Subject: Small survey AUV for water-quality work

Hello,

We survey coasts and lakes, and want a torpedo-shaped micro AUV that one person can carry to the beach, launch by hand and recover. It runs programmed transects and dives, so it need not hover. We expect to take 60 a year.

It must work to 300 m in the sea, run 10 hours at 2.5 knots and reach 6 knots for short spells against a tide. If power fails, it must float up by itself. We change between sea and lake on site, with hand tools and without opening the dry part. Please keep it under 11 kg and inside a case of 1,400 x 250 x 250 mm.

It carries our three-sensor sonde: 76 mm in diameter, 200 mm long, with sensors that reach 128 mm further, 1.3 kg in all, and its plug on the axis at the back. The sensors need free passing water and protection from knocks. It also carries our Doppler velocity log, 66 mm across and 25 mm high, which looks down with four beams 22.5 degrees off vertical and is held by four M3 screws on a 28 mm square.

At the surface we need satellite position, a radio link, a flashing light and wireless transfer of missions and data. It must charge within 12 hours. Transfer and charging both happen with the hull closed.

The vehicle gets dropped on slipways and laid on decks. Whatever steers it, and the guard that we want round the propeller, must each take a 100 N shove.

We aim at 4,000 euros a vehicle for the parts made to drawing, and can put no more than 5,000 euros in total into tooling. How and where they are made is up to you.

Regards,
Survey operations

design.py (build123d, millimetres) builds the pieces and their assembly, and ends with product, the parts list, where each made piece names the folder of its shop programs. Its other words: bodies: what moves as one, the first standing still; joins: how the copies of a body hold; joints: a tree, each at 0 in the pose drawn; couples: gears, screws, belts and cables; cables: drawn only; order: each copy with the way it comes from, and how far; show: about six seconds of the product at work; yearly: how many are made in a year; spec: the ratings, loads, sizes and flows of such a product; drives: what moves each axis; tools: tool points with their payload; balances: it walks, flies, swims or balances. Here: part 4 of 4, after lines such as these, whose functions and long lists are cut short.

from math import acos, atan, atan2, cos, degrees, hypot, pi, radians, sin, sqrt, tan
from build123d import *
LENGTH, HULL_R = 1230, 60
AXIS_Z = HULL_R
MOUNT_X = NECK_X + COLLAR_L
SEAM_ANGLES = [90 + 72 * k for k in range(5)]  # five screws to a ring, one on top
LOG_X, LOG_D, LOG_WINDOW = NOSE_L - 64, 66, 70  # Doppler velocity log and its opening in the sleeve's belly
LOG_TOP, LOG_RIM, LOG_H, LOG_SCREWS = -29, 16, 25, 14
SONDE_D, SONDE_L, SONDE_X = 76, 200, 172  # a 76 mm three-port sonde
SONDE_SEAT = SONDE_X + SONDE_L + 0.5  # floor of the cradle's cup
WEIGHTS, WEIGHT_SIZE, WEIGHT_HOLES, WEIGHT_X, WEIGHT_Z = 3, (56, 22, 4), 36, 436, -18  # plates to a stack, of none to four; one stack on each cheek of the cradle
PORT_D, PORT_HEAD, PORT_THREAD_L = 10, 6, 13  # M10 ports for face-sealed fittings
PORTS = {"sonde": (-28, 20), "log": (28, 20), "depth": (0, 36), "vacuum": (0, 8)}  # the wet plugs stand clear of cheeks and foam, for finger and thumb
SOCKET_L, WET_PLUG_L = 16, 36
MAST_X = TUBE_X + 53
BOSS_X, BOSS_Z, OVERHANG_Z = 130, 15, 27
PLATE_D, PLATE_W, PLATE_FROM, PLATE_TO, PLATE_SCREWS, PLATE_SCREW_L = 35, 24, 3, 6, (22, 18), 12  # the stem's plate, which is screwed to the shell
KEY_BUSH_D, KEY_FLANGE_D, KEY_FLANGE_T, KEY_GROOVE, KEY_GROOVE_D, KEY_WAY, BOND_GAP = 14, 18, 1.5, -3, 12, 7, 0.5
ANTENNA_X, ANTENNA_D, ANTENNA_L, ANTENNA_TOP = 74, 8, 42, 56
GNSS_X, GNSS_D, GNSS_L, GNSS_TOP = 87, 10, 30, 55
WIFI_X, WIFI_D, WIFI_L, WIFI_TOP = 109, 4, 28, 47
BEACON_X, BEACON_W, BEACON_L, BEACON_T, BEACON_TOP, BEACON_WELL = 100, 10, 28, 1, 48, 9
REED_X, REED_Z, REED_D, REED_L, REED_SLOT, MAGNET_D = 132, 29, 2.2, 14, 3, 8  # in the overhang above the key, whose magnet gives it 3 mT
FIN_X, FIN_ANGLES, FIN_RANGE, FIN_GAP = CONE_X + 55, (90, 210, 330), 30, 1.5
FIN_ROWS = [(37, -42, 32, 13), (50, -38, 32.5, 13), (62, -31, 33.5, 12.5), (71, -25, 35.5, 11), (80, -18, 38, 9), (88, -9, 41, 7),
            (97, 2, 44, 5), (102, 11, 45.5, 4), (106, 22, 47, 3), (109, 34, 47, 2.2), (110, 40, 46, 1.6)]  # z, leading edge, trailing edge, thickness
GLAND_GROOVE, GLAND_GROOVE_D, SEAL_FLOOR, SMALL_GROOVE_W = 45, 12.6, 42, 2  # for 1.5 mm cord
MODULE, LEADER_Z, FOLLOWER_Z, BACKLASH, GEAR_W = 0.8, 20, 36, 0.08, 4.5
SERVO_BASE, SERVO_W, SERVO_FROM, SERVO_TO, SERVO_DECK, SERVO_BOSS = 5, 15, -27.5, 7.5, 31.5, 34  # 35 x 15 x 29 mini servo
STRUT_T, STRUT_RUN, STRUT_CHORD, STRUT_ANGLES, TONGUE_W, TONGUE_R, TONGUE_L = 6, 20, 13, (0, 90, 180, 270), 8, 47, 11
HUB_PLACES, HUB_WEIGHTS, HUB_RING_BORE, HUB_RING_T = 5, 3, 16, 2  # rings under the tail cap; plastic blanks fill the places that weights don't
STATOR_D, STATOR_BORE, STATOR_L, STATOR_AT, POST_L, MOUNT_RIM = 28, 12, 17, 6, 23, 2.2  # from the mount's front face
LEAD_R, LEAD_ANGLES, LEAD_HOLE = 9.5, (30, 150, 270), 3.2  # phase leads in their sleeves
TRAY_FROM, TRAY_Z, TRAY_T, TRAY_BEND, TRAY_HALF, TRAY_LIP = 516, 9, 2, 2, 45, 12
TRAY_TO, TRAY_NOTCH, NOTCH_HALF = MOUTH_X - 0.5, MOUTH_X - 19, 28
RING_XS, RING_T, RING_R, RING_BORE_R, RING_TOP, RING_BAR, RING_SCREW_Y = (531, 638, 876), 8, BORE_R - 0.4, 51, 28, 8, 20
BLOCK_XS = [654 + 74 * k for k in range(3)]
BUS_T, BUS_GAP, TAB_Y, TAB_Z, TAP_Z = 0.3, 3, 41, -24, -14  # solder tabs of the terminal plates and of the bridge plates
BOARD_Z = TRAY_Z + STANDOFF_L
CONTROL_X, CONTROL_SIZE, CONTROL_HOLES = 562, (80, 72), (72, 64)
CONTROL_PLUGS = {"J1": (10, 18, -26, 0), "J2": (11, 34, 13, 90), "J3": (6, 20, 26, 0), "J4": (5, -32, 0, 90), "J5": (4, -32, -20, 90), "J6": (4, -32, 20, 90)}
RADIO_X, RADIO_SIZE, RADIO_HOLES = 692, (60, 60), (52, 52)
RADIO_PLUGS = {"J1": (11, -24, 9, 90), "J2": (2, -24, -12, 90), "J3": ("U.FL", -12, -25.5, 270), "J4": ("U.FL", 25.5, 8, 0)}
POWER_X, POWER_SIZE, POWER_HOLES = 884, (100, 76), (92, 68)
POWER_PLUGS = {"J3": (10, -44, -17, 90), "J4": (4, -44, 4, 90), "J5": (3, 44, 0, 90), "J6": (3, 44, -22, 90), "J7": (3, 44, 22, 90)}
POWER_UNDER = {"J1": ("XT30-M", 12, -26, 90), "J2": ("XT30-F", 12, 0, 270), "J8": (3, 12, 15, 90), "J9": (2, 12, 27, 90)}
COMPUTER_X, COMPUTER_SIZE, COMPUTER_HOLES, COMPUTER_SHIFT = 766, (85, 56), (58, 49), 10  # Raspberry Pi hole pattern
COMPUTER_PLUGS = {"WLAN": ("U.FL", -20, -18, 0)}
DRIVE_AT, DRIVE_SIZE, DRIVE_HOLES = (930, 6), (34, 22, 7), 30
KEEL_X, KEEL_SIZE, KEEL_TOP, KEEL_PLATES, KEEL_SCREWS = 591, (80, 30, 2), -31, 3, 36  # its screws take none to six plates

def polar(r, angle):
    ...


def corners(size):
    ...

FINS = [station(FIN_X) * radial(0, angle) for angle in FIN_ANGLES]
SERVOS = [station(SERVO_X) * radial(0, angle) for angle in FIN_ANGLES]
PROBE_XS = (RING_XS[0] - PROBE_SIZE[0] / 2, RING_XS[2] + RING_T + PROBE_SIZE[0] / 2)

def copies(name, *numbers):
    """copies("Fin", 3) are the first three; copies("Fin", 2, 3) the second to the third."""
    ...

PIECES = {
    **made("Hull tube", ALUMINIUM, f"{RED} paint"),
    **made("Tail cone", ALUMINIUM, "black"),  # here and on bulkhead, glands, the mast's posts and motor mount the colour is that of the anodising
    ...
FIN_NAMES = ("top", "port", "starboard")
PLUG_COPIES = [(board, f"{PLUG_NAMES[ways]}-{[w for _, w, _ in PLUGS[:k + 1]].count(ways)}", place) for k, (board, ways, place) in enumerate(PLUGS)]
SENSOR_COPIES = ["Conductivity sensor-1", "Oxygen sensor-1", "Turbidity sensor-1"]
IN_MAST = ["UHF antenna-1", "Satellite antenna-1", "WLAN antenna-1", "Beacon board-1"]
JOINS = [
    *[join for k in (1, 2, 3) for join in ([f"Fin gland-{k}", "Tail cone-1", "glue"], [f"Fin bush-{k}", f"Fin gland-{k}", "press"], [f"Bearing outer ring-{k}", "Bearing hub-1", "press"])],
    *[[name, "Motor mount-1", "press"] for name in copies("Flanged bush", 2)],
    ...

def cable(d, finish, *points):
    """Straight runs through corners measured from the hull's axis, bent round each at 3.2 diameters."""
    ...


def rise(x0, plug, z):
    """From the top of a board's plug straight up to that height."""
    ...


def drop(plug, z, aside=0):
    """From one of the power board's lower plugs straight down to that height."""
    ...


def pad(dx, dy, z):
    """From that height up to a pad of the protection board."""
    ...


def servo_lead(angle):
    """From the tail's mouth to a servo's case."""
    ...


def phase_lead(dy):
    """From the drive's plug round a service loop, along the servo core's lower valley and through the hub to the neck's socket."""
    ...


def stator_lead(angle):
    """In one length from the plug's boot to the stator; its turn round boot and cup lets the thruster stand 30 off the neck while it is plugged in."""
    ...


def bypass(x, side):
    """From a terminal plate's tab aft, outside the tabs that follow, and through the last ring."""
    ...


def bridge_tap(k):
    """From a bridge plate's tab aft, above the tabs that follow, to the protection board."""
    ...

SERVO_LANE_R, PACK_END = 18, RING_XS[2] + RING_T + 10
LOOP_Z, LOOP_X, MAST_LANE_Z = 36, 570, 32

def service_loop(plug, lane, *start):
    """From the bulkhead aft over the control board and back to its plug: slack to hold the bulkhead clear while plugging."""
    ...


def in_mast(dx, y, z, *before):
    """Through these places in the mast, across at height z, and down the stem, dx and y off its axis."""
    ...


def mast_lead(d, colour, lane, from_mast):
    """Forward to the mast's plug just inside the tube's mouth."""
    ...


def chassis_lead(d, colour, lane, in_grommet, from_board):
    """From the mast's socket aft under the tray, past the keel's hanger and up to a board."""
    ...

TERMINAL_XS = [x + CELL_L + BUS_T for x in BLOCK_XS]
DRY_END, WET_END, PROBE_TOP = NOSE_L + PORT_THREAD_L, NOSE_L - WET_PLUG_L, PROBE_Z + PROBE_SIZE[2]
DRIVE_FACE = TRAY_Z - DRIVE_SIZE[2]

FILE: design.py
# Supply rails
#   21.6 V pack (6S5P, 17.5 Ah, 378 Wh) -> protection board, 40 A -> power board J1 -> two branches, each with its fuse and its switch, which only the start key turns on
#   21.6 V drives, 20 A fuse: motor drive (J2), limited to 13 A, and the 6 V converter
#   21.6 V electronics, 3 A fuse, so that beacon, radio and position outlive a fault of the drives; from it, 0.5 A fused: sonde and velocity log, by the control board's J5 and J6
#   6 V, 5 A, converter U2: the three servos (J5 to J7), 1.2 A each at stall
#   5 V, 2 A, converter U1: control board (J3), and from there mission computer, radio board and beacon; 3.3 V is made on each board
#   25.2 V, 2 A charger: the mast's socket in place of the key -> J4 -> fuse and diode -> pack; the diode leaves the socket's contacts dead
# Drivers and inputs
#   thruster: motor drive -> phase plug -> three leads through the bearing hub -> wet socket and plug in the neck; its pulse comes from the control board by J3 and J8
#     astern, and until the fins have way on to hold the roll, the controller asks no more than 0.2 N m of it; the hull rights 0.5 N m
#   servos: their own drivers and potentiometers; pulses from the control board by J3
#   stop: pulling the start key takes its magnet from the reed switch (J4), which opens both switches, wet or dry; there are no brakes or fans
#   depth sensor: control board J4, I2C; two leak probes in parallel: power board J9, passed on by J3; cell taps and thermistor: protection board
#   UHF antenna, satellite antenna and beacon: radio board J3, J4 and J2; wireless LAN antenna, for missions and data: mission computer
#   all the mast's leads pass its potted stem and its one plug
CABLES = [
    cable(2.5, "red", (TERMINAL_XS[0], TAB_Y, TAB_Z), (TERMINAL_XS[1] - BUS_T, TAB_Y, TAB_Z)),
    cable(2.5, "red", (TERMINAL_XS[1], -TAB_Y, TAB_Z), (TERMINAL_XS[2] - BUS_T, -TAB_Y, TAB_Z)),
    cable(2.5, "black", *bypass(TERMINAL_XS[0], -1), (PACK_END + 20, -TAB_Y, -32), *pad(11, -4, -32)),
    cable(2.5, "red", (TERMINAL_XS[2], TAB_Y, TAB_Z), (PACK_END + 14, TAB_Y, TAB_Z), *pad(11, 6, TAB_Z)),
    *[bridge_tap(k) for k in range(3)],
    cable(1.2, "white", *bypass(TERMINAL_XS[1], 1), (PACK_END + 12, 30, -29), *pad(2, -9, -29)),
    cable(1.2, "white", (TERMINAL_XS[2], -TAB_Y, TAB_Z), (PACK_END + 12, -TAB_Y, TAB_Z), *pad(4, -9, TAB_Z)),
    cable(1.2, "white", (BLOCK_XS[2] + 40, -37, TAP_Z), (BLOCK_XS[2] + 43, -37, TAP_Z), (BLOCK_XS[2] + 51, -TAB_Y, TAP_Z), (PACK_END - 8, -TAB_Y, TAP_Z), (PACK_END + 8, -TAB_Y, -21.5), *pad(6, -9, -21.5)),
    *[cable(2.5, colour, *drop(POWER_UNDER["J1"], -15, aside), *pad(-11, 2 + aside, -15)) for colour, aside in (("black", -2.5), ("red", 2.5))],
    *[cable(2.5, colour, *drop(POWER_UNDER["J2"], -11, aside), (DRIVE_AT[0] - 12, aside + 2, -11), (DRIVE_AT[0] - 12, aside + 2, DRIVE_FACE)) for colour, aside in (("red", -2.5), ("black", 2.5))],
    cable(2, "white", *drop(POWER_UNDER["J8"], -7), (DRIVE_AT[0] - 12, 13, -7), (DRIVE_AT[0] - 12, 13, DRIVE_FACE)),
    cable(1.5, "blue", *drop(POWER_UNDER["J9"], -7, 1), (PACK_END + 2, TAB_Y, -7), (RING_XS[0] + 32, TAB_Y, -7), (RING_XS[0] + 14, 0, -30), (PROBE_XS[0], 0, -30), (PROBE_XS[0], 0, PROBE_TOP)),
    cable(1.5, "blue", *drop(POWER_UNDER["J9"], -30, -1), (PROBE_XS[1], 0, -30), (PROBE_XS[1], 0, PROBE_TOP)),
    *[phase_lead(dy) for dy in (-2.2, 0, 2.2)],
    *[stator_lead(angle) for angle in LEAD_ANGLES],
    cable(2, "orange", *rise(POWER_X, POWER_PLUGS["J5"], 35), (TRAY_NOTCH - 4, 0, 35), (TRAY_NOTCH + 8, 0, SERVO_LANE_R), *servo_lead(90)),
    *[cable(2, "orange", *rise(POWER_X, POWER_PLUGS[plug], 35), (TRAY_NOTCH + 5, POWER_PLUGS[plug][2], 35), (TRAY_NOTCH + 5, *polar(SERVO_LANE_R, angle)), *servo_lead(angle))
      for plug, angle in zip(("J6", "J7"), FIN_ANGLES[1:])],
    cable(4, "grey", *rise(CONTROL_X, CONTROL_PLUGS["J1"], 40), *rise(POWER_X, POWER_PLUGS["J3"], 40)[::-1]),
    cable(4, "grey", *rise(CONTROL_X, CONTROL_PLUGS["J2"], 40), *rise(RADIO_X, RADIO_PLUGS["J1"], 40)[::-1]),
    cable(3, "grey", *rise(CONTROL_X, CONTROL_PLUGS["J3"], 37), *rise(COMPUTER_X, (4, -20, 24.5, 0), 37)[::-1]),
    service_loop("J4", 16.5, (DRY_END, *PORTS["depth"]), (TRAY_FROM, *PORTS["depth"])),
    *[service_loop(plug, lane, (DRY_END, *PORTS[port]), (TRAY_FROM - 5, *PORTS[port]), (TRAY_FROM - 5, lane, LOOP_Z)) for port, plug, lane in (("sonde", "J5", -37), ("log", "J6", 37))],
    mast_lead(2, "black", -1, in_mast(1.5, -0.7, BOSS_Z, (BOSS_X + KEY_FLANGE_T - PORT_THREAD_L, -1, BOSS_Z))),
    mast_lead(1.2, "black", 1, in_mast(1.4, 1.4, 12.8, (REED_X, 0.8, REED_Z), (WIFI_X + 5, 0.8, REED_Z), (WIFI_X + 5, 0.8, 12.8))),
    mast_lead(1.2, "brown", -15, in_mast(-2, 0.4, 10.1, (ANTENNA_X, 0.4, ANTENNA_TOP - ANTENNA_L), (ANTENNA_X, 0.4, 10.1))),
    mast_lead(1.2, "brown", -10, in_mast(-0.5, 0.3, GNSS_TOP - GNSS_L)),
    mast_lead(1.2, "brown", 6, in_mast(0, 2.1, BOSS_Z, (WIFI_X, 1, WIFI_TOP - WIFI_L), (WIFI_X, 1, BOSS_Z))),
    mast_lead(1.5, "white", -5, in_mast(-0.7, -1.9, 15.2, (BEACON_X - 1.6, -1.2, BEACON_TOP - BEACON_L + 2), (BEACON_X - 1.6, -2.8, 15.2))),
    chassis_lead(2.5, "black", 0, (-0.5, 0.8), rise(POWER_X, POWER_PLUGS["J4"], 36)),
    chassis_lead(1.2, "brown", -15, (0, -2.7), rise(RADIO_X, RADIO_PLUGS["J3"], 31)),
    chassis_lead(1.2, "brown", -10, (2, -1.5), rise(RADIO_X, RADIO_PLUGS["J4"], 30)),
    chassis_lead(1.2, "brown", 6, (1, 2.5), rise(COMPUTER_X, COMPUTER_PLUGS["WLAN"], 34.5)),
    chassis_lead(1.5, "white", -5, (-1.8, -1.2), rise(RADIO_X, RADIO_PLUGS["J2"], 33)),
    cable(5, "black", (SONDE_SEAT + 24, 0, 0), (SONDE_SEAT + 32, 0, 0), (WET_END - 10, *PORTS["sonde"]), (WET_END, *PORTS["sonde"])),
    cable(5, "black", (LOG_X, 0, LOG_TOP + 8), (LOG_X, 0, LOG_TOP + 18), (WET_END - 14, *PORTS["log"]), (WET_END, *PORTS["log"])),
]

AFT, FORE, UP, DOWN, PORT_SIDE, STARBOARD = [1, 0, 0], [-1, 0, 0], [0, 0, 1], [0, 0, -1], [0, -1, 0], [0, 1, 0]


def out(angle, way=1):
    """Straight out from the hull's axis."""
    return [0, *polar(way, angle)]


def put(names, side=None, travel=30):
    return {"put": [names] if isinstance(names, str) else names, **({"from": side, "travel": travel} if side else {})}


def group(name, steps, side, travel):
    return [{"group": name, "steps": steps}, put(f"@{name}", side, travel)]


def round_the_hull(name, first, angles=SEAM_ANGLES):
    return [put(f"{name}-{first + k}", out(angle), 20) for k, angle in enumerate(angles)]


def fin_cartridge(k, angle):
    """Shaft, seals and gland go together on the bench, and as one through the cone, the gear and the bearing, with the blade fore and aft so that the flats enter."""
    steps = [put(f"Fin gland-{k}"), put(f"Gland O-ring-{k}", out(angle, -1), 12), *[put(f"{name}-{k}", out(angle), 15) for name in ("Backup ring", "Shaft seal", "Fin bush")],
             put(f"Fin shaft-{k}", out(angle), 45)]
    return [*group(f"cartridge {k}", steps, out(angle), 50), put(f"Cross screw-{k}", FORE, 100)]


def servo(k, angle):
    return [put([f"Servo case-{k}", f"Servo output-{k}"], out(angle), 40), put(copies("Servo screw", 4 * k - 3, 4 * k), out(angle)),
            *[put(f"{name}-{k}", out(angle)) for name in ("Leader gear", "Gear washer", "Gear screw")]]


def hanger(name, k):
    """A cell holder, support ring or keel hanger with its two inserts."""
    return [put(name), put(copies("Chassis insert", 2 * k - 1, 2 * k), UP, 15)]


def cell_block(k):
    steps = [*hanger(f"Cell holder-{2 * k - 1}", 2 * k - 1), put(copies("Cell", 10 * k - 9, 10 * k), AFT, 80), *group(f"holder {k}", hanger(f"Cell holder-{2 * k}", 2 * k), AFT, 20),
             *[put(copies("Pole ring", first, first + 4), side, 10) for first, side in zip((10 * k - 9, 10 * k - 4), (FORE, AFT) if k % 2 else (AFT, FORE))],
             put(f"Bridge plate-{k}", FORE, 10), put(copies("Terminal plate", 2 * k - 1, 2 * k), AFT, 10), put(f"Pack shield-{2 * k - 1}", FORE, 10), put(f"Pack shield-{2 * k}", AFT, 10)]
    return group(f"block {k}", steps, DOWN, 80)


def board(name):
    plugs = [(plug, place.position.Z > AXIS_Z + BOARD_Z + 1) for host, plug, place in PLUG_COPIES if host == name]
    steps = [put(name)] + [put(some, side, 25) for top, side in ((True, UP), (False, DOWN)) if (some := [plug for plug, above in plugs if above == top])]
    return group(name[:-2].lower(), steps, UP, 40)


ORDER = [
    put("Tail cone-1"),
    *group("motor socket", [put("Motor socket-1"), put("Port O-ring-6", FORE)], AFT, 45),
    # Grease keeps the gears' sleeves in the hub until the cone shuts them in.
    *group("hub", [put("Bearing hub-1"), *[put(names, out(angle), 20) for k, angle in enumerate(FIN_ANGLES, 1) for names in ([f"Bearing outer ring-{k}", f"Bearing inner ring-{k}"], f"Follower gear-{k}")]], FORE, 100),
    put(copies("Hub screw", 3), FORE, 100),
    *[step for k, angle in enumerate(FIN_ANGLES, 1) for step in fin_cartridge(k, angle)],
    # The module goes in with the servos at their middle and the shafts' blades fore and aft.
    *group("servo module", [put("Servo core-1"), *[step for k, angle in enumerate(FIN_ANGLES, 1) for step in servo(k, angle)]], FORE, 90),
    put(copies("Core screw", 3), FORE, 90),
    # The plug is potted onto the stator's leads on the bench. The cup then goes in between the leads, and the collar over plug and cup; both come off again the same way.
    put("Motor plug-1", AFT),
    *group("thruster", [put("Motor mount-1"), put(copies("Lead sleeve", 3), FORE, 12), put("Flanged bush-1", FORE), put("Flanged bush-2", AFT), put("Thruster stator-1", AFT),
                        put("Propeller shaft-1", AFT, 60), put("Thrust shim-1", FORE), put("Shaft clip-1", PORT_SIDE, 15), put("Shaft cup-1", FORE, 10),
                        *group("collar", [put("Strut collar-1"), *round_the_hull("Strut insert", 1, STRUT_ANGLES[:3])], FORE, 40)], AFT, 40),
    put(copies("Neck screw", 4), AFT, 60),
    *[put(name, AFT, 50) for name in ("Thruster rotor-1", "Propeller-1", "Propeller washer-1", "Propeller nut-1")],
    put(copies("Tray bracket", 2), FORE), put(copies("Bracket screw", 4), FORE, 40),

    *group("chassis", [
        put("Tray-1"), put(copies("Standoff", 12) + copies("Computer standoff", 4), DOWN), put(copies("Lower standoff", 2), UP),
        *[step for k in (1, 2, 3) for step in group(f"ring {k}", hanger(f"Support ring-{k}", 6 + k), DOWN, 50)],
        put("Grommet-1", UP, 10), put("Mast socket-1", FORE), put(copies("Jack post", 2), FORE), put(copies("Jack washer", 2), AFT, 12), put(copies("Jack nut", 2), AFT, 12),
        *group("keel hanger", [*hanger("Keel hanger-1", 10), put(copies("Keel insert", 2), DOWN, 15)], DOWN, 70),
        *[step for k in (1, 2, 3) for step in cell_block(k)], *group("drive", [put("Motor drive-1"), put("Phase plug-1", AFT)], DOWN, 30), put(copies("Tray screw", 22), UP),
        put("Thermistor-1", PORT_SIDE), put("Leak probe-1", FORE, 8), put("Leak probe-2", AFT, 8), put("Desiccant-1", STARBOARD), put("Protection board-1", DOWN), put(copies("Board screw", 13, 14), DOWN),
        *board("Control board-1"), *board("Radio board-1"), *board("Power board-1"), *board("Mission computer-1"),
        put(copies("Board screw", 12) + copies("Computer screw", 4), UP)], FORE, 35),
    put(copies("Shelf screw", 4), UP),
    # The keel's plates go on last, from below, and are changed the same way once the vehicle has been floated.
    *[put(name, DOWN) for name in copies("Keel weight", KEEL_PLATES)], put(copies("Keel screw", 2), DOWN),
    *[put(f"Hull O-ring-{k}", FORE, 520) for k in (1, 2)],
    # Each saddle has its inner screw set to depth on the bench, and is hooked onto its post; a straight key reaches the outer screw from a mouth of the tube.
    *group("tube", [put("Hull tube-1"), *group("mast", [
        put("Mast-1"), *[{"put": [f"Stem nut-{k}"], "path": [[0, -y, 0], [0, 0, -30]]} for k, (_, y) in enumerate(corners(PLATE_SCREWS), 1)],
        put([*IN_MAST, "Reed switch-1", "Mast pin-1"], DOWN, 70), put("Key bush-1", AFT, 60),
        *group("key socket", [put("Key socket-1"), put("Port O-ring-5", FORE)], AFT, 60),
        put("Mast stem-1", DOWN), put(copies("Stem screw", 4), DOWN), {"put": ["Mast potting-1"], "in_place": "poured"}, put(["Stem O-ring-1", "Pin O-ring-1"], DOWN)], UP, 30),
        {"group": "mast saddle", "steps": [put("Mast saddle-1"), put("Saddle screw-1", FORE, 15)]}, {"put": ["@mast saddle"], "path": [[-1.7, 0, 0], [0, 0, -14], [-190, 0, 0]]},
        {"group": "pin saddle", "steps": [put("Pin saddle-1"), put("Saddle screw-4", AFT, 15)]}, {"put": ["@pin saddle"], "path": [[1.7, 0, 0], [0, 0, -14], [-100, 0, 0]]},
        put("Saddle screw-2", AFT, 370), put("Saddle screw-3", FORE, 70)], FORE, 530),
    *round_the_hull("Skin screw", 1),
    # The mast's leads reach out of the tube's mouth, where their crimped contacts click into the plug.
    put("Mast plug-1", FORE, 50), put(copies("Plug screw", 2), FORE, 50),
    *group("bulkhead", [put("Front bulkhead-1"), *[put(f"Hull O-ring-{k}", AFT) for k in (3, 4)], put(copies("Port O-ring", 4), FORE),
                        put(["Wet socket-1", "Wet socket-2", "Depth sensor-1", "Vacuum plug-1"], FORE, 40)], FORE, 40),
    *round_the_hull("Skin screw", 6),
    *group("guard", [put("Guard ring-1"), *[put(name, AFT, 15) for name in copies("Hub weight", HUB_WEIGHTS) + copies("Hub blank", HUB_PLACES - HUB_WEIGHTS)],
                     put("Tail cap-1", AFT), put("Cap screw-1", FORE, 60), put(copies("Foot insert", 2), DOWN, 15)], AFT, 60),
    *round_the_hull("Skin screw", 26, STRUT_ANGLES[:3]),
    put("Tail weight-1", DOWN, 15), put(copies("Foot screw", 2), DOWN, 15),
    *[step for k, angle in enumerate(FIN_ANGLES, 1) for step in (put(f"Fin-{k}", out(angle)), put(f"Fin screw-{2 * k - 1}", out(angle + 90), 15), put(f"Fin screw-{2 * k}", out(angle - 90), 15))],
    put(copies("Anode", 2), FORE), put(copies("Anode screw", 2), FORE), put("Tail anode-1", DOWN), put("Tail anode screw-1", DOWN),
    *group("cradle", [put("Payload cradle-1"), put(copies("Cradle insert", 2), PORT_SIDE), put(copies("Cradle insert", 3, 4), STARBOARD),
                      put("Velocity log-1", DOWN), put(copies("Log screw", 4), UP), put("Sonde plug-1", AFT), put("Buoyancy block-1", UP),
                      put("Sliding weight-1", UP), put(copies("Slider washer", 2), DOWN), put(copies("Slider screw", 2), DOWN)], FORE, 60),
    put(copies("Cradle screw", 2), FORE, 140),
    *[{"put": [f"Wet plug-{k}"], "path": [[-SOCKET_L - 1, 0, 0], [0, way * 40, 0]]} for k, way in ((1, -1), (2, 1))],
    # For trimming, the nose draws off in one after the sleeve's five aft screws, and the screws of the plates and of the sliding weight then face outward.
    *[step for k, side in enumerate((PORT_SIDE, STARBOARD)) for step in
      (*[put(name, side) for name in copies("Trim weight", k * WEIGHTS + 1, (k + 1) * WEIGHTS)], put(copies("Weight screw", 2 * k + 1, 2 * k + 2), side))],
    put("Nose sleeve-1", FORE, 290), *round_the_hull("Skin screw", 11),
    *group("sonde", [put("Sonde-1"), *[step for k, name in enumerate(SENSOR_COPIES, 1) for step in group(f"sensor {k}", [put(name), put(f"Locking sleeve-{k}", AFT, 40)], FORE, 30)],
                     put("Locking sleeve-4", FORE, 80),
                     *group("clamp", [put("Sonde clamp-1"), *round_the_hull("Clamp insert", 1), *round_the_hull("Clamp insert", 6)], FORE, 180),
                     *[put(name, [0, way, 0]) for name, way in (("Clamp washer-1", 1), ("Clamp screw-1", 1), ("Clamp washer-2", -1), ("Clamp nut-1", -1))],
                     *[put(name, AFT, 170) for name in copies("Buoyancy ring", 2)]], FORE, 210),
    *round_the_hull("Skin screw", 16),
    put("Sensor cage-1", FORE, 160), *round_the_hull("Skin screw", 21),
    *group("key", [put("Start key-1"), put("Key magnet-1", FORE)], AFT, 50),
]


def steer(dive, yaw):
    """The three fins' angles for a dive and a turn."""
    return {"top fin": yaw, "port fin": -dive - yaw / 2, "starboard fin": dive - yaw / 2}


product = {
    "name": "Micro AUV",
    "yearly": 60,
    "balances": True,  # it swims
    "pieces": PIECES,
    "bodies": {
        "hull": ["Hull tube-1"],
        "propeller": ["Propeller shaft-1", "Thruster rotor-1", "Propeller-1", "Propeller washer-1", "Propeller nut-1", "Shaft clip-1", "Thrust shim-1"],  # the shim is dragged round by friction
        **{f"{name} fin": [f"{piece}-{k}" for piece in ("Fin", "Fin shaft", "Follower gear", "Cross screw", "Bearing inner ring")] + copies("Fin screw", 2 * k - 1, 2 * k) for k, name in enumerate(FIN_NAMES, 1)},
        **{f"{name} servo": [f"{piece}-{k}" for piece in ("Servo output", "Leader gear", "Gear washer", "Gear screw")] for k, name in enumerate(FIN_NAMES, 1)},
    },
    "joins": JOINS,
    "joints": [
        {"name": "propeller", "type": "hinge", "on": "hull", "moves": "propeller", "at": [MOUNT_X + POST_L / 2, 0, AXIS_Z], "axis": FORE},  # clockwise from astern drives it ahead
        *[{"name": f"{name} fin", "type": "hinge", "on": "hull", "moves": f"{name} fin", "at": list((fin * Pos(0, 0, GLAND_GROOVE)).position), "axis": out(angle), "range": [-FIN_RANGE, FIN_RANGE]}
          for name, fin, angle in zip(FIN_NAMES, FINS, FIN_ANGLES)],
        *[{"name": f"{name} servo", "type": "hinge", "on": "hull", "moves": f"{name} servo", "at": list((place * Pos(0, 0, SERVO_DECK)).position), "axis": out(angle)}
          for name, place, angle in zip(FIN_NAMES, SERVOS, FIN_ANGLES)],
    ],
    "couples": [{"follows": f"{name} servo", "drive": f"{name} fin", "ratio": -FOLLOWER_Z / LEADER_Z, "between": [f"Leader gear-{k}", f"Follower gear-{k}"]} for k, name in enumerate(FIN_NAMES, 1)],
    "drives": [
        {"joint": "propeller", "by": ["Thruster stator-1", "Thruster rotor-1"], "rated": 0.35, "peak": 0.5, "speed": 24000, "brake": False},
        *[{"joint": f"{name} fin", "by": [f"Servo case-{k}", f"Servo output-{k}"], "rated": 0.3, "peak": 0.72, "speed": 300, "brake": False} for k, name in enumerate(FIN_NAMES, 1)],
    ],
    "tools": [{"on": "Sonde clamp-1", "at": [SONDE_X, 0, AXIS_Z], "payload_kg": 1.3}],
    "cables": CABLES,
    "order": ORDER,
    "show": [
        {"light": True, "seconds": 0.5},
        *[{"move": {"propeller": 720 * k, **steer(dive, yaw)}, "seconds": 1, "steady": True}
          for k, (dive, yaw) in enumerate(((0, 0), (FIN_RANGE, 0), (0, FIN_RANGE), (0, -FIN_RANGE), (-FIN_RANGE, 0), (0, 0)), 1)],
    ],
    "spec": {"size": [LENGTH, None, None], "grams": 9500, "volts": 21.6, "watts": 290, "ip": 68, "run_hours": 10,  # the rating is 300 m of sea, 30 bar from outside
             "loads": [{"on": "Mast-1", "newtons": 95, "way": UP, "at": [MAST_X + 44, 0, AXIS_Z + HULL_R + 42]}, {"on": "Propeller-1", "newtons": 30, "way": FORE},
                       {"on": "Fin-1", "newtons": 100, "way": [0, 1, 0], "at": [FIN_X + 43, 0, AXIS_Z + FIN_ROWS[-1][0]]}, {"on": "Guard ring-1", "newtons": 100, "way": DOWN}]},
}
